Our switch customers want a gigabit transceiver for short fibre runs: the pluggable kind that turns 1.25 Gb/s electrical data into 850 nm light and back, over up to 550 m of 50 µm multi-mode fibre. Plan on 500,000 a year. The whole thing should cost us under 7 dollars, with no more than 1.20 of that for the mechanical parts.

It has to fit any SFP cage, 14 x 8.95 mm inside. So the inserted section is 13.5 x 8.5, 47.5 from stop to rear, and open below for the last 10.4. The latch post is 2.6 wide, at most 2.65 long and 0.65 proud, with its face 45 from the rear. The card edge is 9.2 x 1.0, 2.25 above the underside and 3.2 inside the rear. The fibre end takes two LC plugs: ports 4.69 square, 6.25 apart, ferrule stop 9.9 behind the catch. Cages sit side by side at 14.25 pitch. In service, keep whatever is outside the cage within 12 mm of its mouth and 14 mm tall, and the module under 25 g. People swap these with the switch running: one finger, no tools, at most 18 N in and 12.5 N out. It must hold against a 90 N tug, and must not unlatch while a fibre is plugged in. It runs at 0 to 70 °C on 3.3 V, under 1 W, and must pass class B radio emissions.

We assemble, solder and test in house and have a small press shop. Around us are the usual suppliers: machining, moulding, casting, metal injection moulding, sheet metal, wire and spring work, plating, circuit boards, printing and optical components. Tell me what you'd build.

**Design reasoning**

The standards fix the rear of this module almost completely. What is left to me is the 8 mm or so in front of the cage, how the latch works, and how to fill a 13.5 x 8.5 mm tunnel with optics, a board and a shield. I count x from the fibre end and heights from the underside of the inserted section. The stop is then at x = 8 and the rear at 55.5.

**A handle where there is no room for one**

With cages at 14.25 mm pitch, fingers can't get at the sides. A fixed pull tab could use only the 12 mm in front of the cage, and the nose takes 8 of them for ports and latch pivots. Four millimetres is too little to hold, and a tab would also release with the fibre plugged in. I choose a wire bail that stands up round the ports in service and swings forward to become the handle. A plug passes through the loop, so the crossbar has to swing across the plug to open.

The bail is 0.8 mm half-hard 304 wire, 13.2 mm over its legs. Its crossbar carries a moulded elastomer grip, 2.0 mm in diameter. A 4 mm grip would need its centre at 10.7 to clear the nose. Its top would be at 12.7, and with the latch reaching 1.75 below the underside that makes 14.45 mm, over the limit. The small grip also does the work of a detent: its inner side swings 8.8 mm from the pivot, and the raised crest of the nose reaches 9.05, so it must squeeze by about 0.25 mm to pass.

When the open bail pulls the module, each leg carries 6.25 N at up to 4.65 mm from its lowest run. The wire's section modulus is 0.050 mm³, so the stress is about 580 MPa, against a yield of 900.

**Lifting the post without weakening it**

One way to unlatch is a fixed post and a sliding wedge that pushes the cage's tongue away. The wedge then works against a tongue whose stiffness depends on who made the cage. I prefer to pull the post into the module against a spring of my own. A rocker does this: pins at x = 5.95, post behind them, bail in front.

The bail's two ends turn inward and are bent 18° forward. Over a 94° swing they turn downward and press the rocker's front down by 2.5 x tan 18° = 0.81 mm. They act 3.35 mm ahead of the pins, which gives about 14° of tilt. The post's face is 4.55 mm behind the pins and rises about 1.07 mm, which takes its tip from 0.65 outside to about 0.4 inside.

The arm rises into the space below the LC plugs. Its wide part stays under them, and only a spine 1.4 mm wide goes up between the two ports. That spine is the arm's weakest section under the 90 N tug. Just ahead of the post it is 1.4 x 1.95 mm: 33 MPa of direct pull, plus 90 N x 1.225 mm / 0.887 mm³ = 124 MPa of bending. The total is near 160 MPa, and die-cast zinc yields at about 220 at room temperature.

The pins need help. If the outer hooks alone took the tug, each pin would carry 45 N at least 2.05 mm out from the rocker's block. On a 1.2 mm pin that is about 540 MPa. So the body has a thrust rib on each side, right beside the arm. Each rib backs about 2.65 x 1.0 mm of pin, at 17 MPa. The hooks only locate.

A leaf of 0.15 mm spring steel under the rocker's front holds the post out. I estimate 0.8 N at rest and 1.6 N open.

**One casting, one sleeve**

The body carries ports, bearings, optics and board. A plastic body would need a metal coat for shielding and would conduct heat poorly. Machining is out on cost: two minutes at 40 dollars an hour is 1.33 dollars, more than the whole mechanical budget. Hot-chamber zinc die casting gives thin walls and finished bearings in one shot, with a slide for the ports and one for each side. Solid zinc of this size would weigh about 36 g, so the rear is a tray, open below, with side walls from 0.67 mm. Only the screw hole is drilled and tapped afterwards. Rocker and retainer are zinc castings too, each from a simple two-part die. All three are tumbled and nickel plated.

A cast lid would take at least 0.6 mm below the board, and I would still need spring fingers in another metal. A sleeve of 0.15 mm half-hard 304 strip is lid and fingers in one, from a progressive die. It has six fingers on top, three on each side, and two arches. In a 14 x 8.95 cage each finger is pressed in by 0.11 mm and each arch by 0.15. The top ones push the module's floor onto the cage's, which closes the fourth side. Two tabs, pressed into notches of the body, hold the sleeve without screws.

**Optics and card edge from the same metal**

Transmitter and receiver are bought: lens barrels on TO-46 cans. Gluing them in would cost curing time and leave a gap in the shield. Instead each barrel's neck, 3.2 mm across, is pinched between a saddle in the body and a cast retainer, in seats of 3.17. The barrel's flange passes the plug's push to both. The retainer spans the full width and its foot touches the sleeve's floor, so the bulkhead is metal from wall to wall and earthed below.

The board is 1.0 mm FR4 with four layers. It lies against steps in the tray's walls and a boss, which set its height of 2.25. Four keys with 0.05 mm of play place it sideways and lengthwise. One M1.6 x 4 screw, 11.3 mm from the card edge, holds it. A polyester label lies in a recess on top.

**Putting it together**

1. Solder the optics to the board in a jig that copies saddle and keys.
2. Lay this unit into the upturned body, press in the retainer, drive the screw, and stick on the label.
3. Lay in the bail with its grip, then tilt the rocker and slide its pins into the hooks from the front. Stake four small lips to close the bearings.
4. Lay the spring on its studs, and stake four studs over spring and retainer.
5. Slide the sleeve on from the rear and press in its tabs. Calibrate and test through the card edge.

Open bearings closed by staking let the casting leave its die and save fasteners.

**Against the brief**

The model that follows still has top fingers and arches that are too wide. Their change, named below, holds up its release.

- Inserted section, post and card edge: met, drawn to the given sizes; the post's ramp leaves it 1.5 long below the underside.
- LC ports: pitch and ferrule stop met, 4.69 square missed. The 4.69 holds only halfway in, since the draft makes each port about 4.82 at the mouth and 4.57 at the saddle; the fit of plugs is to be tested. The slide needs draft to leave the casting, and no broach could run through afterwards, since the saddle closes the ports' rear. So I ask you: may this draft stay if the plugs fit?
- 14.25 mm pitch: met. Each module can shift 0.25 in its cage, and the bail has 0.26 of side play. A bail 13.9 wide would need 13.9 + 0.26 + 2 x 0.25 = 14.66, which is 0.41 too much. At 13.2 it needs 13.2 + 0.26 + 2 x 0.25 = 13.96, with the rest for the wire's bending tolerance. Its legs stand 11.6 apart, round two plugs of at most 6.25 + 4.69 = 10.94, and the grip, the latch spring's head and the stakes under the wire keep inside them. The nose is 13.5 wide and needs 13.5 + 2 x 0.25 = 14.0; at 13.7 it would leave only 0.05 for the casting's tolerance.
- In front of the cage: met, about 9.1 mm of 12. Height: met, 12.5 of 14.
- Mass: met, about 15 g of 25.
- 90 N tug: met by calculation at room temperature, 160 MPa of 220, with the spine and the post's root the weakest places. Not shown at 70 °C, where zinc is weaker: the sum must be redone with its hot yield, and if that falls short, the rocker becomes moulded steel. A pull test must confirm it.
- 18 N in: to be tested. 12.5 N out: missed. I estimate 6 N of sleeve drag at a friction of 0.3, but 12 N at 0.6, which on the way out leaves almost nothing for the connector. The top fingers and arches must become narrower, since their push rubs on the cage's roof and floor alike. How much has to be worked out from the connector's pull, and the wider gaps may cost shielding.
- One finger, no tools: no tools needed; the force over the detent is to be tested.
- No unlatching with a fibre in: to be tested with slim plugs. The post is free after about 36° of swing, so the plug must stop the grip before that.
- Power: 0.66 W of 1 by estimate; the board's circuits aren't drawn, so it is to be tested. Nor are its contacts, so swapping with the switch running isn't shown; the layout must let earth touch first, then supply, then signals. Running at 0 to 70 °C, 550 m reach and class B emissions: to be tested.
- Cost: not costed. Casting, strip, staking and a single screw serve it, but quotes for 500,000 a year must show under 7 dollars in all and at most 1.20 for the mechanical parts before release.

Some weak spots stay open. With loaded pins and a flexing wire, I estimate that the post ends only 0.17 mm inside; samples must be measured, and the bail's ends cranked further if the cage still catches. A cage 13.9 mm wide just yields the roots of the side fingers, which need less bend or more length. Pressed past its stop, the bail bends from about 10 N; it needs thicker wire or a stop further along its legs. The housing isn't sealed against dust, and the brief doesn't ask for it.

design.py (build123d, millimetres) builds the pieces and their assembly, and ends with product, the parts list, where each made piece names the folder of its shop programs. Its other words: bodies: what moves as one, the first standing still; joins: how the copies of a body hold; joints: a tree, each at 0 in the pose drawn; holds_by: the pair that keeps a setting, or hand, or load; flexible: thin and springy; stops: copies that meet at the end of a range; followers: pushed along until they touch; springs: their two ends; order: each copy with the way it comes from, and how far; show: about six seconds of the product at work; stands: false if it is held, hung or bolted down; mounted: what a wall, door or bench holds; set: formed after fitting; part_of: the larger machine; in_place: wound, tied or threaded where it sits; yearly: how many are made in a year; spec: the ratings, loads, sizes and flows of such a product; turn: leaves its place by turning; tools: tool points with their payload.

FILE: design.py
"""Gigabit multi-mode SFP transceiver. x runs from the fibre end to the rear; heights count from the cover's underside."""
from math import cos, radians, sin, tan

from build123d import *


# SFP module (INF-8074, SFF-8432): sleeve, latch post and card edge
WIDTH, HEIGHT, STOP_X = 13.5, 8.5, 8.0
LENGTH = STOP_X + 47.5
POST_X, POST_L, POST_W, POST_H = LENGTH - 45, 2.65, 2.6, 0.65
CARD_W, CARD_T, CARD_Z, CARD_END, CARD_BEVEL = 9.2, 1.0, 2.25, LENGTH - 3.2, 0.3
CARD_TOP = CARD_Z + CARD_T
CARD_BARE = 5.5  # from the edge, clear of parts and solder mask

# LC duplex receptacle (IEC 61754-20)
PORT, PORT_PITCH, AXIS_Z, FERRULE_D = 4.69, 6.25, 3.6, 1.25
CATCH_X, CATCH_GAP, CATCH_Z, RAIL_GAP = 3.15, 2.6, 8.35, 3.6
FERRULE_STOP = CATCH_X + 9.9
PORT_Y = (PORT_PITCH / 2, -PORT_PITCH / 2)  # transmit, receive

# The tempers in which strip and wire are ordered; the grade's name stands without them
STRIP_TEMPER, WIRE_TEMPER = "half hard (ASTM A666), yield 760 MPa", "half hard (JIS G4309 W1/2H), yield 900 MPa"

# Cover
T, BEND_R, SEAM = 0.15, 0.2, 0.25
CORNER_R = BEND_R + T
COVER_X, FINGER_ROOT, FINGER_W, SKIRT_Z = STOP_X + 0.05, 10.2, 1.5, 0.9
SIDE_PITCH, TOP_PITCH, RELIEF = 2.2, 2.1, 0.3
SIDE_FINGER_Z = [2.4 + n * SIDE_PITCH for n in range(3)]
TOP_FINGER_Y = [(n + 0.5) * TOP_PITCH for n in range(3)]
ARCH_Y, ARCH_W, ARCH_GAP, ARCH_FRONT, ARCH_ROOT = 2.65, 1.9, 0.45, 11.25, 16.7
VEE_X, VEE_END, LIP_X, LIP_Y, RELIEF_Y = 18.2, 22.6, 24.0, 5.2, 6.1
TAB_X, TAB_W, TAB_GAP, TAB_ROOT, TAB_SLOT_Z = 24.8, 1.2, 0.55, 5.9, 4.15
SLOT_X, SLOT_L, SLOT_H, SLOT_Z, WINDOW_TOP, HOLE_D = 42.2, 2.0, 0.6, 2.4, 1.15, 1.5
BOTTOM_END, FLAP_W, NICK_X, NICK_R, HEEL_X, HEEL_Z, HEEL_R = 43.85, 11.6, 50.5, 0.3, 53.4, 3.6, 0.7
BOTTOM_X, BOTTOM_GAP = 10.0, 11.6  # front edge of the bottom
# Leaves, from the root: a flat, then for each bend (angle, inside radius, flat after it); positive is outward
SIDE_FINGER = (0.1, [(11, 1.0, 1.8)])  # the SFP cage of 14 x 8.95 presses each finger in by 0.11
TOP_FINGER = (0.05, [(17, 0.4, 1.85)])
ARCH = (0.8, [(26, 1.0, 0.65), (-54, 2.0, 0.65), (26, 0.4, 0.2)])  # and each arch by 0.15
LIP = (0.1, [(-90, BEND_R, 0.2)])
FLAP = (0.05, [(-45, 0.2, 0.95)])
TAB, TAB_FLAT = (0.05, [(-35, 0.2, 0.9)]), (1.11, [])  # pressed in after fitting; as stamped

# Latch. The spring presses between wire and pins, so both bear up against the nose
PIVOT_X, PIVOT_Z, PIN_D, PIN_Y = 5.95, -0.2, 1.2, 6.3
PLAY, END_PLAY, PIN_PLAY, WIRE_PLAY = 0.05, 0.1, 0.15, 0.1  # in the ribs' open cradles, behind the pins, in the hooks, and at the wire
WIRE_D, BAIL_X, BAIL_Z, BAIL_Y = 0.8, 2.6, 0, 6.2
WIRE_R = WIRE_D  # the least that drawn wire bears
BAIL_SIDE = [(0, 0), (-3.25, 0), (-2.95, 9.25), (1.4, 9.7)]  # corners of one side, from the pivot
GRIP_D, GRIP_L, GRIP_R = 2.0, 10.3, 0.2  # a wall of 0.6
CRANK_ANGLE, CRANK_TIP_Y, SWING, TILT, TILT_STOP = 18, 0.6, 94, 13.5, 16
ROCKER_W, ROCKER_X, ROCKER_Z, ROCKER_TOP, LEDGE_Z, POST_LAND, POST_RAMP, POST_TIP = 6.0, -0.1, -1.1, 0.3, 0.1, 0.5, 1.0, 0.5
ARM_W, ARM_Z, ARM_END, ARM_TIP_T, TAPER_X, SPINE_W, SPINE_TOP = 4.4, 0.05, 13.3, 0.7, 8.5, 1.4, 2.0
GROOVE_X, GROOVE_END, HUB_END, PIP_X, PIP_D = 1.25, BAIL_X + WIRE_D / 2 + 0.15, 6.7, 3.2, 1.0
SPRING_T, SPRING_X, SPRING_Z, HEAD_W, HEAD_L, HEAD_R = 0.15, 0.95, -1.75, 10.7, 3.0, 0.8
FORK_X, FORK_Y, LEG_Y, EAR_X, EAR_END, EAR_Y, EAR_Z, EAR_R, PRELOAD = 4.8, ARM_W / 2 + 0.3, 4.8, 10.9, 13.45, 6.5, 0.4, 1.3, 7
CLIMB, CLIMB_R = 60, 0.8  # the legs climb clear of the cage's floor before the stop
CLIMB_L = (EAR_Z - SPRING_Z - (2 * CLIMB_R + SPRING_T) * (1 - cos(radians(CLIMB)))) / sin(radians(CLIMB))
SPRING = (5.2, [(CLIMB, CLIMB_R, CLIMB_L), (-CLIMB, CLIMB_R, 5.2)])  # a leaf of its own, from its tip
STUD_X, STUD_Y, STUD_D, STUD_HOLE = 12.0, 5.25, 0.8, 0.9
STUD_HEAD, STUD_TIP = (1.3, 0.2), (STUD_D, 0.55)  # across and high, staked and as cast

# Body
NOSE_W, NOSE_L, NOSE_Z, NOSE_TOP, CREST_Z, COLLAR_END = 13.5, 7.0, 0.4, 8.65, 9.0, 9.2
COVE_X, COVE_Z, COVE_R, CHIN_X, CHIN_Z, WINDOW_END = 1.65, 6.75, 1.6, 0.55, 2.6, 5.8
MOUTH_L, LEAD_IN, ARROW_X, ARROW_R, ARROW_DEEP = 2.5, 0.15, 7.2, 1.0, 0.15
MOUTH_W = PORT_PITCH - 0.65  # leaves a web between the mouths that zinc fills
NECK_Z = T + 0.03  # the cover slides over the neck
NECK_W, NECK_TOP = WIDTH - 2 * NECK_Z, HEIGHT - NECK_Z
LABEL_X, LABEL_L, LABEL_W, LABEL_T, LABEL_R, LABEL_Z = 21.0, 34.4, 9.6, 0.1, 0.5, NECK_TOP - 0.15
CHANNEL_Y, CHANNEL_W, CHANNEL_Z = LABEL_W / 2 + 0.05, 0.65, 7.85  # for the cover's lips
BAY_TOP, LEVER_END, BAY_END_TOP, BAY_DRAFT, DRAFT, BOSS_DRAFT, ROOT_R = 7.6, 11.0, 7.3, 0.5, 1, 1.5, 0.4
DISH_X, DISH_L, DISH_DEEP = 12.5, 1.8, 0.4  # under the tips of the arches
SADDLE_X, SADDLE_T = 14.35, 1.15
TRAY_W, TRAY_TOP, TRAY_R, WALL_END, REAR_Z, REAR_WALL = 11.8, 7.2, 0.6, 17.0, 5.6, 1.0
ARM_WELL_X, ARM_WELL_Y, BARREL_WELL_X, BARREL_WELL_Y, FLANGE_WELL_X = 5.1, ARM_W / 2 + 0.2, 8.8, 4.7, 13.35
ARM_WELL_TOP = PIVOT_Z + (POST_X - PIVOT_X) * sin(radians(TILT_STOP)) + (SPINE_TOP - PIVOT_Z) * cos(radians(TILT_STOP))  # stops the rocker
RIB_Z, RIB_END, RIB_ROOT, TOOTH_W, TOOTH_Z, TOOTH_END = -0.6, 7.05, 7.7, 0.7, -0.85, 2.7
EYE_W, EYE_END, EYE_RAMP = 1.2, TOOTH_END + 0.2, 1.0  # the rocker's opening for the tooth
PILLAR_X, PILLAR_END, PILLAR_Y, KEY_D, KEY_PLAY = 43.3, 44.7, 5.2, 1.2, 0.05
FRONT_KEY, REAR_KEY = (28.0, TRAY_W / 2), (44.0, CARD_W / 2 + KEY_PLAY + KEY_D / 2)  # in a notch of the board; beside its tongue
SCREW_X, SCREW_D, SCREW_L, BOSS_D, TAP_DRILL, TAP_DEEP, DRILL_DEEP = 41.0, 1.6, 4, 3.4, 1.25, 3.55, 4.1
LUG_Y, LUG_Z, JOURNAL, HOOK_X, HOOK_Y, HOOK_Z, STOP_Z = 3.1, -1.0, (WIRE_D + PLAY) / 2, 5.75, 5.05, -1.55, -0.55
JOURNAL_END, LUG_HEEL, LUG_END = BAIL_X - JOURNAL + WIRE_D + WIRE_PLAY, 3.85, 4.5
LUGS = [  # on each side: from y, to y, side outline
    (LUG_Y, 5.1, [(CHIN_X, NOSE_Z), (0.85, LUG_Z), (BAIL_X - JOURNAL, LUG_Z, 0.3), (BAIL_X - JOURNAL, NOSE_Z)]),  # before the bail
    (LUG_Y, 6.7, [(JOURNAL_END, NOSE_Z), (JOURNAL_END, LUG_Z), (LUG_HEEL, LUG_Z), (LUG_END, -0.1), (LUG_END, NOSE_Z)]),  # behind it, and its stop
    (HOOK_Y, NOSE_W / 2, [(HOOK_X, NOSE_Z), (HOOK_X, HOOK_Z), (STOP_X - STOP_Z + HOOK_Z, HOOK_Z), (STOP_X, STOP_Z), (STOP_X, NOSE_Z)]),  # hook for the rocker's pin, and cage stop
    (ARM_WELL_Y, HOOK_Y, [(PIVOT_X, NOSE_Z), (PIVOT_X, RIB_Z), (RIB_END, RIB_Z), (RIB_ROOT, NOSE_Z)]),  # rib that takes the pull on the post
    (PILLAR_Y, NECK_W / 2 - 0.2, [(PILLAR_X, NECK_Z), (BOTTOM_END, NECK_Z), (PILLAR_END, NECK_Z + PILLAR_END - BOTTOM_END),
                                  (PILLAR_END, TRAY_TOP), (PILLAR_X, TRAY_TOP)]),  # pillar behind the board's shoulder
]
PUNCH_X, PUNCH_Z, KEEPER_X, CHISEL_X = JOURNAL_END + 0.22, -0.6, BAIL_X + 0.1, 5.2
KEEPERS = [  # stakes that close the bearings: from y, to y, side outlines of the tool's mark and of the lip that it pushes up
    (4.25, 5.25, [(JOURNAL_END, LUG_Z), (PUNCH_X, LUG_Z), (PUNCH_X, PUNCH_Z), (JOURNAL_END, PUNCH_Z)],
     [(KEEPER_X, PUNCH_Z), (JOURNAL_END, PUNCH_Z), (JOURNAL_END, -0.27), (KEEPER_X, -0.45)]),  # the rear lug's edge, under the wire
    (5.5, PIN_Y, [(CHISEL_X - 0.3, NOSE_Z), (CHISEL_X, NOSE_Z), (CHISEL_X, NOSE_Z + 0.45)],
     [(CHISEL_X, NOSE_Z), (PIVOT_X - PIN_D / 2, 0), (CHISEL_X + 0.35, NOSE_Z)]),  # the foot of the side wall, before the pin
]

# Optics, retainer and board
BARREL_X, BARREL_D, FLANGE_X, FLANGE_D, NECK_D, NECK_L = 9.1, 2.9, 13.5, 4.2, 3.2, 1.3
CAN_D, HEADER_X, HEADER_D, HEADER_T, LEAD_D, LEAD_Y, LEAD_END = 5.0, 19.0, 5.4, 0.4, 0.4, 0.9, 23.4
TX_LEADS = [(-LEAD_Y, 1), (LEAD_Y, 1), (-LEAD_Y, -1), (LEAD_Y, -1)]  # across; over or under the board
RX_LEADS = TX_LEADS + [(0, 1)]
SEAT_D, RETAINER_T, PRESS = NECK_D - 0.03, NECK_L - 0.03, 0.02  # the seats pinch the plastic necks; the retainer is tight in the walls
FOOT_W, FOOT_Z = 4.0, T - 0.03  # the retainer's foot springs the cover's floor and earths it
STEP_Y, STEP_STUD = 5.3, (SADDLE_X - STUD_D / 2 - 0.02, 5.88)  # a stud is staked over the step at each end of the retainer
BOARD_X, BOARD_W, SHOULDER_X, BOARD_R, BOARD_HOLE = 21.5, 12.8, PILLAR_X - 0.15, 0.5, 1.9

LOW = (Align.CENTER, Align.CENTER, Align.MIN)


def span(u0, u1, v0, v1):
    """The corners of a rectangle."""
    return [(u0, v0), (u1, v0), (u1, v1), (u0, v1)]


def shape(*corners):
    """A flat outline from corners (u, v) or (u, v, radius)."""
    with BuildSketch() as sketch:
        Polygon(*[c[:2] for c in corners], align=None)
        for u, v, r in (c for c in corners if len(c) == 3):
            fillet(sketch.vertices().sort_by_distance((u, v, 0))[0], r)
    return sketch.sketch


def mirrored(half):
    """A whole outline from its half at +y."""
    return [(x, -y, *r) for x, y, *r in half] + half[::-1]


def side(y=0):
    """The plane of side outlines (x, z) at y; it faces -y."""
    return Plane.XZ.offset(-y)


def leaf(root, heading, form, outward=1, t=T):
    """The edge view of a bent leaf, from its root in the middle of the sheet."""
    flat, bends = form
    with BuildSketch() as sketch:
        with BuildLine():
            run = PolarLine(root, flat, heading)
            for angle, radius, length in bends:
                arc = JernArc(run @ 1, run % 1, radius + t / 2, angle * outward)
                run = Line(arc @ 1, arc @ 1 + (arc % 1) * length)
        trace(line_width=t)
    return sketch.sketch


def wire(corners, radius, d):
    """A round wire bent through corners."""
    with BuildPart() as bent:
        with BuildLine() as path:
            FilletPolyline(*corners, radius=radius)
        with BuildSketch(Plane(corners[0], z_dir=Vector(corners[1]) - Vector(corners[0]))):
            Circle(d / 2)
        sweep(path=path.wire())
    return bent.part


def bays():
    """The room for two LC plugs, with the channel for their levers and the reliefs at the mouth."""
    half = PORT / 2 + SADDLE_X / 2 * tan(radians(BAY_DRAFT))  # the port has its size halfway in
    with BuildPart() as room:
        with BuildSketch(Plane.YZ):
            with Locations((0, AXIS_Z)):
                RectangleRounded(2 * half, 2 * half, 0.3)
                RectangleRounded(RAIL_GAP, BAY_END_TOP - AXIS_Z, 0.3, align=(Align.CENTER, Align.MIN))
        extrude(amount=SADDLE_X, taper=BAY_DRAFT)
        for outline, deep in ((span(-half, half, COVE_Z, BAY_TOP), LEVER_END), (span(-half, half, COVE_Z, CATCH_Z), WINDOW_END),
                              (span(-MOUTH_W / 2, MOUTH_W / 2, AXIS_Z - half, CHIN_Z), MOUTH_L)):
            with BuildSketch(Plane.YZ):
                add(shape(*outline))
            extrude(amount=deep, taper=BAY_DRAFT)
        with BuildSketch(Plane.XY.offset(AXIS_Z - PORT / 2)):  # ramps behind the reliefs
            add(shape(*mirrored([(MOUTH_L - 0.1, MOUTH_W / 2 - 0.05), (MOUTH_L + 0.6, PORT / 2 - 0.3)])))
        extrude(amount=CHIN_Z - AXIS_Z + PORT / 2 - 0.05)
        with BuildSketch(Plane.XY.offset(CHIN_Z)):  # lead-in at the walls
            add(shape(*mirrored([(0, half + LEAD_IN), (2 * LEAD_IN, half - LEAD_IN)])))
        extrude(amount=AXIS_Z + half - CHIN_Z - 0.3)
    return [Location((0, y, 0)) * room.part for y in PORT_Y]


def pin_seat():
    """The seat of the rocker's pin at +y, open to the front: a close cradle in the rib, and more room in the hook."""
    with BuildPart() as seat:
        for y, under, behind in ((ARM_WELL_Y, PLAY, END_PLAY), (HOOK_Y, PIN_PLAY, PIN_PLAY + PLAY)):
            r = (PIN_D + under) / 2
            x = PIVOT_X + PIN_D / 2 + behind - r
            with BuildSketch(side(NOSE_W / 2)):
                add(shape(*span(x - r, x, NOSE_Z - 2 * r, NOSE_Z)))
                with Locations((x, NOSE_Z - r)):
                    Circle(r)
            extrude(amount=NOSE_W / 2 - y, dir=(0, -1, 0))
    return seat.part


def pair(x, y):
    """A place and its mirror image."""
    return [(x, y), (x, -y)]

def make_body(tapped=True, staked=True):
    with BuildPart() as body:
        # neck and tray, which the cover wraps; the walls step up for the board and the host's connector
        with BuildSketch(Plane.YZ.offset(STOP_X)):
            with Locations((0, HEIGHT / 2)):
                RectangleRounded(NECK_W, NECK_TOP - NECK_Z, BEND_R)
        extrude(amount=LENGTH - STOP_X)
        chamfer(body.faces().sort_by(Axis.X)[-1].edges(), LEAD_IN)
        with BuildSketch(side()):
            add(shape((WALL_END, 0), (LENGTH, 0), (LENGTH, REAR_Z), (PILLAR_END + 0.2, REAR_Z), (PILLAR_END, CARD_TOP), (HEADER_X, CARD_TOP)))
            add(shape(*span(TAB_X - TAB_W / 2 - 0.2, TAB_X + TAB_W / 2 + 0.05, 0, TAB_ROOT + 0.1)))  # notch for the cover's tab
            add(shape(*span(HEADER_X - 0.5, HEADER_X + HEADER_T + 0.5, 0, AXIS_Z + HEADER_D / 4)))  # keeps the optics' metal headers off the walls
        extrude(amount=WIDTH, both=True, mode=Mode.SUBTRACT)
        with BuildSketch(Plane.XY.offset(NECK_Z)):
            with Locations((SADDLE_X + SADDLE_T, 0)):
                RectangleRounded(LENGTH - REAR_WALL - SADDLE_X - SADDLE_T, TRAY_W, TRAY_R, align=(Align.MIN, Align.CENTER))
        extrude(amount=TRAY_TOP - NECK_Z, taper=DRAFT, mode=Mode.SUBTRACT)
        fillet(body.edges().filter_by_position(Axis.Z, TRAY_TOP - 0.01, TRAY_TOP + 0.01), ROOT_R)
        # nose, collar, lugs and hooks
        with BuildSketch(side()):
            add(shape((CHIN_X, NOSE_Z), (NOSE_L, NOSE_Z), (NOSE_L, NOSE_TOP), (CATCH_X, NOSE_TOP), (CATCH_X, CREST_Z), (COVE_X, CREST_Z),
                      (COVE_X, COVE_Z, COVE_R), (0, COVE_Z), (0, CHIN_Z)))
        extrude(amount=NOSE_W / 2, both=True)
        with BuildSketch(side()):
            add(shape(*span(NOSE_L, COLLAR_END, NOSE_Z, NOSE_TOP)))
        extrude(amount=NECK_W / 2, both=True)
        for y0, y1, outline in LUGS:
            with BuildSketch(side(y1), side(-y0)):
                add(shape(*outline))
            extrude(amount=y1 - y0, dir=(0, -1, 0))
        fillet([e for e in body.edges().filter_by(Axis.Y) if abs(e.center().X - JOURNAL_END) + abs(e.center().Z - NOSE_Z) < 0.01], WIRE_D / 2)
        seat = pin_seat()
        add([seat, seat.mirror(Plane.XZ)], mode=Mode.SUBTRACT)
        if staked:
            for y0, y1, mark, lip in KEEPERS:
                for outline, mode in ((lip, Mode.ADD), (mark, Mode.SUBTRACT)):
                    with BuildSketch(side(y1), side(-y0)):
                        add(shape(*outline))
                    extrude(amount=y1 - y0, dir=(0, -1, 0), mode=mode)
        # the tooth between the bail's ends centres it through its whole swing
        with BuildSketch(side()):
            add(shape((GROOVE_X + 0.2, NOSE_Z), (GROOVE_X + 0.3, TOOTH_Z), (TOOTH_END, TOOTH_Z), (TOOTH_END + 0.1, NOSE_Z)))
        extrude(amount=TOOTH_W / 2, both=True)
        # LC bays; the windows on top leave the catches
        add(bays(), mode=Mode.SUBTRACT)
        with BuildSketch(Plane.XY.offset(BAY_TOP)):
            for y in PORT_Y:
                add(shape(*span(CATCH_X, WINDOW_END, y - PORT / 2, y + PORT / 2)))
                add(shape(*span(0, CATCH_X, y - CATCH_GAP / 2, y + CATCH_GAP / 2)))
        extrude(amount=CREST_Z - BAY_TOP, mode=Mode.SUBTRACT)
        # from below: wells for the rocker's arm, the barrels and their flanges; the retainer's notch, the saddle's seats
        floor = AXIS_Z - PORT / 2 + 0.5
        for x, half, top in ((ARM_WELL_X, ARM_WELL_Y, ARM_WELL_TOP), (BARREL_WELL_X, BARREL_WELL_Y, floor), (FLANGE_WELL_X, (PORT_PITCH + PORT) / 2, floor)):
            with BuildSketch():
                add(shape(*span(x, SADDLE_X + SADDLE_T, -half, half)))
            extrude(amount=top, taper=DRAFT, mode=Mode.SUBTRACT)
        with BuildSketch(Plane.YZ.offset(SADDLE_X)):
            add(shape(*span(-WIDTH, WIDTH, 0, AXIS_Z)))
            with Locations([(y, AXIS_Z) for y in PORT_Y]):
                Circle(SEAT_D / 2)
        extrude(amount=RETAINER_T - PRESS, mode=Mode.SUBTRACT)
        with BuildSketch(Plane.XY.offset(NECK_Z)):  # the tray's walls end square on the notch
            add(shape(*span(SADDLE_X + SADDLE_T, WALL_END, -TRAY_W / 2, TRAY_W / 2)))
        extrude(amount=AXIS_Z - NECK_Z, taper=DRAFT, mode=Mode.SUBTRACT)
        # room over the latch spring's legs, the seat for its ears, and the studs that are staked over ears and retainer
        for x0, x1, half, gap in ((RIB_ROOT, EAR_X, HOOK_Y, 0.1), (BARREL_WELL_X, EAR_X, WIDTH, 0.1), (EAR_X, SADDLE_X, WIDTH, 0)):
            with BuildSketch():
                add(shape(*span(x0, x1, -half, half)))
            extrude(amount=EAR_Z + SPRING_T + gap, mode=Mode.SUBTRACT)
        for d, high in ((STUD_D, -SPRING_T), STUD_HEAD if staked else STUD_TIP):
            with BuildSketch(Plane.XY.offset(EAR_Z)):
                with Locations(pair(STUD_X, STUD_Y) + pair(*STEP_STUD)):
                    Circle(d / 2)
            extrude(amount=-high)
        # room into which the cage presses the cover's top fingers and arches
        with BuildSketch(side()):
            add(shape((STOP_X, NOSE_TOP), (COLLAR_END, NECK_TOP), (COLLAR_END, NOSE_TOP)))
        extrude(amount=TOP_FINGER_Y[-1] + FINGER_W / 2 + 0.1, both=True, mode=Mode.SUBTRACT)
        with BuildSketch(Plane.XY.offset(NECK_TOP)):
            with Locations((DISH_X, ARCH_Y), (DISH_X, -ARCH_Y)):
                RectangleRounded(DISH_L, ARCH_W + 0.4, 0.3)
        extrude(amount=-DISH_DEEP, mode=Mode.SUBTRACT)
        # label recess, channels for the cover's lips; arrows for light out and light in
        with BuildSketch(Plane.XY.offset(NECK_TOP)):
            add(shape(*span(LABEL_X - 0.2, LENGTH, -LABEL_W / 2 - 0.2, LABEL_W / 2 + 0.2)))
        extrude(amount=LABEL_Z - NECK_TOP, mode=Mode.SUBTRACT)
        with BuildSketch(Plane.XY.offset(NECK_TOP)):
            add(shape(*span(VEE_END - 1, LENGTH, CHANNEL_Y, CHANNEL_Y + CHANNEL_W)))
            mirror(about=Plane.XZ)
        extrude(amount=CHANNEL_Z - NECK_TOP, mode=Mode.SUBTRACT)
        with BuildSketch(Plane.XY.offset(NOSE_TOP)):
            with Locations(Location((ARROW_X + ARROW_R / 4, PORT_Y[0]), 180), (ARROW_X - ARROW_R / 4, PORT_Y[1])):
                RegularPolygon(ARROW_R, 3)
        extrude(amount=-ARROW_DEEP, mode=Mode.SUBTRACT)
        # keys that locate the board, pointed to lead it in, and the boss for its M1.6 screw, close to the card edge
        with Locations([(x, y, CARD_Z) for x, y in pair(*FRONT_KEY) + pair(*REAR_KEY)]):
            Cone(KEY_D / 2, KEY_D / 2 + 0.05, TRAY_TOP - CARD_Z, align=LOW)
            Cone(KEY_D / 3, KEY_D / 2, KEY_D / 3, align=(Align.CENTER, Align.CENTER, Align.MAX))
        with BuildSketch(Plane.XY.offset(CARD_TOP)):
            with Locations((SCREW_X, 0)):
                Circle(BOSS_D / 2)
        extrude(amount=TRAY_TOP - CARD_TOP, taper=-BOSS_DRAFT)
        fillet(body.edges(Select.LAST).filter_by(GeomType.CIRCLE).sort_by(Axis.Z)[-1], ROOT_R)
        if tapped:
            with Locations((SCREW_X, 0, CARD_TOP)):
                Cylinder(SCREW_D / 2, TAP_DEEP, align=LOW, mode=Mode.SUBTRACT)
                Cylinder(TAP_DRILL / 2, DRILL_DEEP, align=LOW, mode=Mode.SUBTRACT)
    return body.part


def bottom_opening():
    """Half of the bottom's front edge: room for the latch spring, and the notch round the rocker's arm."""
    return [(COVER_X, BOTTOM_GAP / 2), (BOTTOM_X, BOTTOM_GAP / 2, 0.2), (BOTTOM_X, FORK_Y, 0.2), (POST_X + 0.1, FORK_Y, 0.5), (ARM_END + 0.3, SPINE_W / 2 + 0.3, 0.2)]


def corner_relief(finger):
    """The notch round the sleeve's upper corner, from the last finger on."""
    edge = finger + FINGER_W / 2
    return shape((0, edge), (FINGER_ROOT + RELIEF, edge, RELIEF), (FINGER_ROOT + RELIEF, WIDTH), (0, WIDTH))


def make_cover(tab=TAB):
    wall, top, side_gap, top_gap = (WIDTH - T) / 2, HEIGHT - T / 2, SIDE_PITCH - FINGER_W, TOP_PITCH - FINGER_W
    lip = LIP_Y + CORNER_R + LIP[0]
    with BuildPart() as cover:
        # sleeve
        with BuildSketch(Plane.YZ.offset(COVER_X)):
            with Locations((0, HEIGHT / 2)):
                RectangleRounded(WIDTH, HEIGHT, CORNER_R)
                RectangleRounded(WIDTH - 2 * T, HEIGHT - 2 * T, BEND_R, mode=Mode.SUBTRACT)
        extrude(amount=LENGTH - COVER_X)
        # sides: slits between the fingers, the tab's slot, slot and window, the cut-away for the host's connector
        with BuildSketch(side(WIDTH / 2), side(CORNER_R - WIDTH / 2)):
            add(shape(*span(0, FINGER_ROOT, SKIRT_Z, HEIGHT)))
            with Locations([(FINGER_ROOT, z - SIDE_PITCH / 2) for z in SIDE_FINGER_Z]):
                Circle(side_gap / 2)
            add(corner_relief(SIDE_FINGER_Z[-1]))
            left, right = TAB_X - TAB_W / 2 - TAB_GAP, TAB_X + TAB_W / 2 + TAB_GAP
            add(shape((left, TAB_SLOT_Z, 0.6), (right, TAB_SLOT_Z, 0.6), (right, TAB_ROOT), (left, TAB_ROOT)))
            with Locations((left + TAB_GAP / 2, TAB_ROOT), (right - TAB_GAP / 2, TAB_ROOT)):
                Circle(TAB_GAP / 2)
            with Locations((SLOT_X, SLOT_Z)):
                SlotOverall(SLOT_L, SLOT_H)
            with Locations((SLOT_X, 0)):
                RectangleRounded(SLOT_L, 2 * WINDOW_TOP, 0.25)
            add(shape((BOTTOM_END, 0), (LENGTH + 1, 0), (LENGTH + 1, HEIGHT), (LENGTH, HEIGHT), (LENGTH, HEEL_Z, HEEL_R), (HEEL_X, HEEL_Z, 0.3),
                      (HEEL_X, SKIRT_Z, HEEL_R), (BOTTOM_END, SKIRT_Z)))
            with Locations((NICK_X, SKIRT_Z)):
                Circle(NICK_R)
        extrude(amount=CORNER_R, dir=(0, -1, 0), mode=Mode.SUBTRACT)
        # top: slits between the fingers, seam, the opening for the label, windows of the arches
        with BuildSketch(Plane.XY.offset(HEIGHT)):
            add(shape((0, 0), (LENGTH, 0), (LENGTH, lip), (LIP_X, lip), (LIP_X, RELIEF_Y, 0.2), (VEE_END, RELIEF_Y, 0.2), (VEE_END, LIP_Y),
                      (VEE_X, SEAM / 2), (FINGER_ROOT, SEAM / 2), (FINGER_ROOT, WIDTH), (0, WIDTH)))
            with Locations([(FINGER_ROOT, y - TOP_PITCH / 2) for y in TOP_FINGER_Y]):
                Circle(top_gap / 2)
            add(corner_relief(TOP_FINGER_Y[-1]))
            left, right = ARCH_Y - ARCH_W / 2 - ARCH_GAP, ARCH_Y + ARCH_W / 2 + ARCH_GAP
            add(shape((ARCH_FRONT, left, 0.3), (ARCH_ROOT, left), (ARCH_ROOT, right), (ARCH_FRONT, right, 0.3)))
            with Locations((ARCH_ROOT, left + ARCH_GAP / 2), (ARCH_ROOT, right - ARCH_GAP / 2)):
                Circle(ARCH_GAP / 2)
            mirror(about=Plane.XZ)
        extrude(amount=-CORNER_R, mode=Mode.SUBTRACT)
        # bottom: open at the latch and at the rear, where a flap leads it over the cage's floor
        with BuildSketch():
            add(shape(*mirrored(bottom_opening())))
            add(shape(*span(BOTTOM_END, LENGTH, -WIDTH, WIDTH)))
            with Locations((SLOT_X, 0)):
                Circle(HOLE_D / 2)
        extrude(amount=T, mode=Mode.SUBTRACT)
        with BuildSketch(side()):
            add(leaf((BOTTOM_END, T / 2), 0, FLAP, -1))
        extrude(amount=FLAP_W / 2, both=True)
        # earthing fingers and arches, which the cage presses in; the tabs and lips that lock into the body
        for way in (1, -1):
            with BuildSketch(*[side(way * y) for y in TOP_FINGER_Y]):
                add(leaf((FINGER_ROOT, top), 180, TOP_FINGER, -1))
            with BuildSketch(*[Plane.XY.offset(z) for z in SIDE_FINGER_Z]):
                add(leaf((FINGER_ROOT, way * wall), 180, SIDE_FINGER, -way))
            extrude(amount=FINGER_W / 2, both=True)
            with BuildSketch(side(way * ARCH_Y)):
                add(leaf((ARCH_ROOT, top), 180, ARCH, -1))
            extrude(amount=ARCH_W / 2, both=True)
            with BuildSketch(Plane.YZ.offset(TAB_X)):
                add(leaf((way * wall, TAB_ROOT), -90, tab, way))
            extrude(amount=TAB_W / 2, both=True)
            with BuildSketch(Plane.YZ.offset(LIP_X)):
                add(leaf((way * lip, top), 90 + way * 90, LIP, -way))
            extrude(amount=LENGTH - LIP_X)
    return cover.part


def under_plugs(x):
    """The point of the rocker at x that rises to the floor of the LC bays."""
    return x, PIVOT_Z + (AXIS_Z - PORT / 2 - PIVOT_Z - (x - PIVOT_X) * sin(radians(TILT))) / cos(radians(TILT))


def make_rocker():
    floor, knee, land = BAIL_Z - WIRE_D / 2, HUB_END + ARM_Z - ROCKER_Z, POST_X + POST_LAND
    with BuildPart() as rocker:
        # front block with its ledge, and the groove for the bail's cranks
        with BuildSketch(side()):
            add(shape((ROCKER_X, ROCKER_Z, 0.15), (PIVOT_X, ROCKER_Z), (PIVOT_X, ROCKER_TOP), (GROOVE_END + PLAY, ROCKER_TOP), (GROOVE_END, floor),
                      (GROOVE_X, floor), (GROOVE_X - 0.1, ROCKER_TOP), (CHIN_X, ROCKER_TOP), (CHIN_X - 0.1, LEDGE_Z), (ROCKER_X, LEDGE_Z, 0.1)))
        extrude(amount=ROCKER_W / 2, both=True)
        # hub and arm, which stay under the plugs; the spine, which rises between them; pins
        with BuildSketch(side()):
            add(shape((PIVOT_X, ROCKER_TOP), (PIVOT_X, ROCKER_Z), (HUB_END, ROCKER_Z), (knee, ARM_Z, 1.0), (land, ARM_Z), under_plugs(land), (*under_plugs(HUB_END), 0.5)))
        extrude(amount=ARM_W / 2, both=True)
        with BuildSketch():
            add(shape((TAPER_X, ARM_W / 2), (land, SPINE_W / 2 + 0.1), (land, ARM_W / 2)))
            mirror(about=Plane.XZ)
        extrude(amount=SPINE_TOP, mode=Mode.SUBTRACT)
        with BuildSketch(side()):
            add(shape((HUB_END, ARM_Z), (ARM_END, ARM_Z), (ARM_END, ARM_Z + ARM_TIP_T), (POST_X, SPINE_TOP), (knee, SPINE_TOP, 1.0), (PIVOT_X, ROCKER_TOP)))
        extrude(amount=SPINE_W / 2, both=True)
        with BuildSketch(side()):
            with Locations((PIVOT_X, PIVOT_Z)):
                Circle(PIN_D / 2)
        extrude(amount=PIN_Y, both=True)
        ends = rocker.faces().sort_by(Axis.Y)
        chamfer(ends[0].edges() + ends[-1].edges(), 0.1)
        # SFP latch post, with the ramp that lifts the cage's tongue
        with BuildSketch(Plane.XY.offset(ARM_Z)):
            add(shape(*mirrored([(POST_X, POST_W / 2, 0.15), (POST_X + POST_L, POST_TIP / 2)])))
        extrude(amount=ARM_Z + POST_H, dir=(0, 0, -1))
        with BuildSketch(side()):
            add(shape((land, -POST_H), (ARM_END, -POST_H), (ARM_END, ARM_Z), (POST_X + POST_L, ARM_Z), (land + POST_RAMP, 0)))
        extrude(amount=POST_W, both=True, mode=Mode.SUBTRACT)
        # the pip on which the spring presses
        with Locations((PIP_X, 0, SPRING_Z + SPRING_T)):
            Cone(PIP_D / 4, PIP_D / 2, ROCKER_Z - SPRING_Z - SPRING_T, align=LOW)
        # the eye for the body's tooth; its ramp passes under the tooth as the pins slide into their hooks
        with BuildSketch(side()):
            add(shape((GROOVE_X, SPRING_Z), (EYE_END, SPRING_Z), (EYE_END, floor), (GROOVE_END, floor), (GROOVE_END + EYE_RAMP, ROCKER_TOP), (GROOVE_X, ROCKER_TOP)))
        extrude(amount=EYE_W / 2, both=True, mode=Mode.SUBTRACT)
    return rocker.part


def spring_outline():
    """Half of the latch spring from below: head, leg, ear, and the fork round the rocker's arm."""
    head = SPRING_X + HEAD_L
    return [(SPRING_X, HEAD_W / 2, HEAD_R), (head, HEAD_W / 2, 0.3), (head, LEG_Y, 0.2), (EAR_X, LEG_Y, EAR_R), (EAR_X, EAR_Y, 0.3), (EAR_END, EAR_Y, 0.2),
            (EAR_END, FORK_Y, 0.2), (FORK_X, FORK_Y, 0.5)]


def make_latch_spring():
    """Its ears are staked to the body. Free, its head stands higher than drawn, so it presses the rocker's front up."""
    with BuildPart() as spring:
        with BuildSketch(side()):
            add(leaf((SPRING_X, SPRING_Z + SPRING_T / 2), 0, SPRING, t=SPRING_T))
        extrude(amount=WIDTH, both=True)
        with BuildSketch():
            add(shape(*mirrored(spring_outline())))
            with Locations(pair(STUD_X, STUD_Y)):
                Circle(STUD_HOLE / 2, mode=Mode.SUBTRACT)
        extrude(amount=HEIGHT, both=True, mode=Mode.INTERSECT)
    return spring.part


def bail_corners():
    """The wire's corners from end to end, about the pivot; both ends are cranked forward."""
    throw = (LUG_Y - CRANK_TIP_Y) * tan(radians(CRANK_ANGLE))
    one = [(-throw, CRANK_TIP_Y, 0), (0, LUG_Y, 0)] + [(x, BAIL_Y, z) for x, z in BAIL_SIDE]
    return one + [(x, -y, z) for x, y, z in reversed(one)]


def make_bail():
    return wire(bail_corners(), WIRE_R, WIRE_D)

def make_grip():
    with BuildPart() as grip:
        with BuildSketch(side()):
            Circle(GRIP_D / 2)
            Circle(WIRE_D / 2, mode=Mode.SUBTRACT)
        extrude(amount=GRIP_L / 2, both=True)
        fillet(grip.edges().filter_by(GeomType.CIRCLE).group_by(SortBy.RADIUS)[-1], GRIP_R)
    return grip.part


def make_retainer():
    """The lower half of the bulkhead: it clamps the optics on the saddle and closes the shield round their necks."""
    with BuildPart() as retainer:
        with BuildSketch(Plane.YZ.offset(SADDLE_X)):
            half = [(FOOT_W / 2, FOOT_Z), (FOOT_W / 2 + 0.5, NECK_Z), (STEP_Y - 0.5, NECK_Z), (STEP_Y, EAR_Z), (NECK_W / 2, EAR_Z), (NECK_W / 2, AXIS_Z)]
            add(shape(*half, *[(-y, z) for y, z in reversed(half)]))
            with Locations([(y, AXIS_Z) for y in PORT_Y]):
                Circle(SEAT_D / 2, mode=Mode.SUBTRACT)
        extrude(amount=RETAINER_T)
        chamfer(retainer.faces().sort_by(Axis.X)[-1].edges(), LEAD_IN)  # leads it into the walls, and the cover over it
    return retainer.part


def make_optic(leads):
    """A plastic lens barrel for an LC ferrule, glued over a TO-46 can; its leads are formed to straddle the board, and flared."""
    flange, can, back = SADDLE_X, SADDLE_X + NECK_L, HEADER_X + HEADER_T
    with BuildPart() as optic:
        with BuildSketch():
            add(shape((FERRULE_STOP, 0), (FERRULE_STOP, FERRULE_D / 2), (BARREL_X + 0.4, FERRULE_D / 2), (BARREL_X, FERRULE_D / 2 + 0.3), (BARREL_X, BARREL_D / 2, 0.2),
                      (FLANGE_X, BARREL_D / 2), (FLANGE_X, FLANGE_D / 2), (flange, FLANGE_D / 2, LEAD_IN), (flange, NECK_D / 2), (can, NECK_D / 2),
                      (can, CAN_D / 2, 0.3), (HEADER_X, CAN_D / 2), (HEADER_X, HEADER_D / 2), (back, HEADER_D / 2), (back, 0)))
        revolve(axis=Axis.X)
        for y, over in leads:
            z = CARD_Z + CARD_T / 2 + over * (CARD_T + LEAD_D) / 2 - AXIS_Z
            add(wire([(back, y, over * LEAD_Y), (back + 0.6, y, over * LEAD_Y), (BOARD_X - 0.3, y, z), (LEAD_END - 0.4, y, z), (LEAD_END, y, z + over * LEAD_IN)], 0.5, LEAD_D))
    return optic.part


def board_outline():
    x, y = FRONT_KEY
    with BuildSketch() as outline:
        add(shape(*mirrored([(BOARD_X, BOARD_W / 2), (SHOULDER_X, BOARD_W / 2), (SHOULDER_X, CARD_W / 2, BOARD_R), (CARD_END, CARD_W / 2)])))
        with Locations(pair(x, y + KEY_D / 2)):
            SlotCenterToCenter(KEY_D, KEY_D + 2 * KEY_PLAY, rotation=90, mode=Mode.SUBTRACT)
    return outline.sketch


def make_board():
    with BuildPart() as board:
        with BuildSketch():
            add(board_outline())
            with Locations((SCREW_X, 0)):
                Circle(BOARD_HOLE / 2, mode=Mode.SUBTRACT)
        extrude(amount=CARD_T)
        chamfer(board.edges().filter_by(Axis.Y).group_by(Axis.X)[-1], CARD_BEVEL)  # SFP card edge
    return board.part


def make_label():
    with BuildPart() as label:
        with BuildSketch():
            RectangleRounded(LABEL_L, LABEL_W, LABEL_R)
        extrude(amount=LABEL_T)
    return label.part


def make_screw():
    """ISO 7045 M1.6."""
    with BuildPart() as screw:
        Cylinder(1.6, 1.3, align=LOW)
        fillet(screw.edges().sort_by(Axis.Z)[-1], 0.7)
        with Locations((0, 0, -SCREW_L)):
            Cylinder(SCREW_D / 2, SCREW_L, align=LOW)
    return screw.part


LIFT = -SPRING_Z  # the latch spring is the lowest point
BAIL_AT, PIVOT_AT, GRIP_AT = (BAIL_X, 0, BAIL_Z + LIFT), (PIVOT_X, 0, PIVOT_Z + LIFT), (BAIL_SIDE[-1][0], 0, BAIL_SIDE[-1][1])

if __name__ == "__main__":
    module = Location((0, 0, LIFT))
    assembly = Compound(children=[
        module * make_body(),  # Body-1
        module * make_cover(),  # Cover-1
        module * make_rocker(),  # Rocker-1
        module * make_latch_spring(),  # Latch spring-1
        Location(BAIL_AT) * make_bail(),  # Bail-1
        Location(BAIL_AT) * Location(GRIP_AT) * make_grip(),  # Grip-1
        module * make_retainer(),  # Retainer-1
        module * Location((0, PORT_Y[0], AXIS_Z)) * make_optic(TX_LEADS),  # Transmitter-1
        module * Location((0, PORT_Y[1], AXIS_Z)) * make_optic(RX_LEADS),  # Receiver-1
        module * Location((0, 0, CARD_Z)) * make_board(),  # Board-1
        module * Location((SCREW_X, 0, CARD_Z), (180, 0, 0)) * make_screw(),  # Screw-1
        module * Location((LABEL_X + LABEL_L / 2, 0, LABEL_Z)) * make_label(),  # Label-1
    ])

DOWN, ACROSS = [0, 0, -1], [0, -1, 0]
product = {
    "name": "Gigabit multi-mode SFP transceiver",
    "yearly": 500000,
    "part_of": "network switch",
    "stands": False,
    "mounted": ["Cover-1"],
    "pieces": {
        "Body": {"folder": "body", "material": "zinc", "finish": "#b8b8c0 matt nickel", "set": True,
                 "threads": [{"male": False, "d": SCREW_D, "pitch": 0.35, "from": [SCREW_X, 0, CARD_TOP], "to": [SCREW_X, 0, CARD_TOP + TAP_DEEP]}]},
        "Cover": {"folder": "cover", "material": "stainless steel 304", "temper": STRIP_TEMPER, "finish": "polished stainless steel", "set": True},
        "Rocker": {"folder": "rocker", "material": "zinc", "finish": "#b4b6b6 polished nickel"},
        "Latch spring": {"folder": "latch_spring", "material": "stainless spring steel 301", "finish": "polished stainless steel", "flexible": True},
        "Bail": {"folder": "bail", "material": "stainless steel 304", "temper": WIRE_TEMPER, "finish": "polished stainless steel"},
        "Grip": {"folder": "grip", "material": "TPE", "finish": "black plastic"},
        "Retainer": {"folder": "retainer", "material": "zinc", "finish": "#b8b8c0 matt nickel"},
        "Board": {"folder": "board", "material": "FR4", "finish": "green"},
        "Label": {"folder": "label", "material": "PET", "finish": "#e2e6ea plastic"},
        "Transmitter": {"bought": "LC TOSA, 850 nm VCSEL with monitor diode, TO-46, 1.25 Gb/s, 0.02 W", "finish": "#c8821e plastic", "grams": 0.5},
        "Receiver": {"bought": "LC ROSA, 850 nm PIN diode with preamplifier, TO-46, 1.25 Gb/s, 3.3 V 0.08 W", "finish": "#c8821e plastic", "grams": 0.5},
        "Screw": {"bought": "ISO7045 M1.6x4"},  # with a locking patch on its thread, which the name leaves out
    },
    "bodies": {"frame": ["Body-1"], "bail": ["Bail-1", "Grip-1"], "rocker": ["Rocker-1"]},
    "joins": [["Grip-1", "Bail-1", "overmould"], ["Label-1", "Body-1", "glue"], ["Retainer-1", "Body-1", "stake"], ["Latch spring-1", "Body-1", "stake"],
              ["Transmitter-1", "Board-1", "solder"], ["Receiver-1", "Board-1", "solder"]],
    "joints": [  # the grip snaps behind the crest of the nose, which keeps the bail up
        {"name": "bail", "type": "hinge", "on": "frame", "moves": "bail", "at": BAIL_AT, "axis": ACROSS, "range": [0, SWING], "holds_by": ["Grip-1", "Body-1"]},
        {"name": "latch", "type": "hinge", "on": "frame", "moves": "rocker", "at": PIVOT_AT, "axis": ACROSS, "range": [0, TILT_STOP]},
    ],
    "followers": [{"joint": "latch", "between": ["Rocker-1", "Bail-1"], "toward": -1}],
    "springs": [{"copy": "Latch spring-1", "from": ["frame", [EAR_END, EAR_Y, LIFT + EAR_Z + SPRING_T]], "to": ["rocker", [PIP_X, 0, SPRING_T]]}],
    "stops": [{"joint": "bail", "at": 0, "between": ["Bail-1", "Body-1"]}, {"joint": "bail", "at": SWING, "between": ["Bail-1", "Body-1"]},
              {"joint": "latch", "at": TILT_STOP, "between": ["Rocker-1", "Body-1"]}],
    "order": [
        {"put": ["Body-1"]},
        {"group": "optics", "steps": [{"put": ["Board-1"]}, {"put": ["Transmitter-1", "Receiver-1"], "from": [-1, 0, 0], "travel": 5}]},  # soldered in a jig that copies saddle and keys
        {"put": ["@optics"], "from": DOWN, "travel": 10},
        {"put": ["Retainer-1"], "from": DOWN, "travel": 6},
        {"put": ["Screw-1"], "from": DOWN, "travel": 8},
        {"put": ["Label-1"], "from": [0, 0, 1], "travel": 3},
        {"group": "handle", "steps": [{"put": ["Bail-1"]}, {"put": ["Grip-1"], "in_place": "poured"}]},  # injection moulded over the wire
        {"put": ["@handle"], "turn": {"at": BAIL_AT, "axis": ACROSS, "angle": 80}, "from": DOWN, "travel": 8},
        {"put": ["Rocker-1"], "turn": {"at": PIVOT_AT, "axis": ACROSS, "angle": TILT_STOP}, "path": [[-0.4, 0, -0.05], [-0.4, 0, -0.3], [0, 0, -6]]},  # then the keepers are staked
        {"put": ["Latch spring-1"], "from": DOWN, "travel": 4},  # then the four studs are staked
        {"put": ["Cover-1"], "from": [1, 0, 0], "travel": 56},
    ],
    "show": [{"move": {"bail": SWING}, "seconds": 2.5}, {"move": {"bail": SWING}, "seconds": 1}, {"move": {"bail": 0}, "seconds": 2.5}],
    "spec": {
        "size": [56.5, 14.2, 12.4], "grams": 15, "volts": 3.3, "watts": 0.66,
        "mates": [["Cover-1", "SFP module"], ["Body-1", "LC adapter"]],
        "swap": {"pull": [-1, 0, 0], "grip": "Grip-1", "release": "bail", "tools": False},
        "work": [{"drive": "bail", "by": "finger", "out": "latch", "travel": 13}],
        "loads": [{"on": "Rocker-1", "newtons": 90, "way": [1, 0, 0], "at": [POST_X, 0, LIFT - 0.2]},  # the cage's hold on the latch post
                  {"joint": "bail", "newtons": 12.5}],  # the pull that draws the module
    },
}
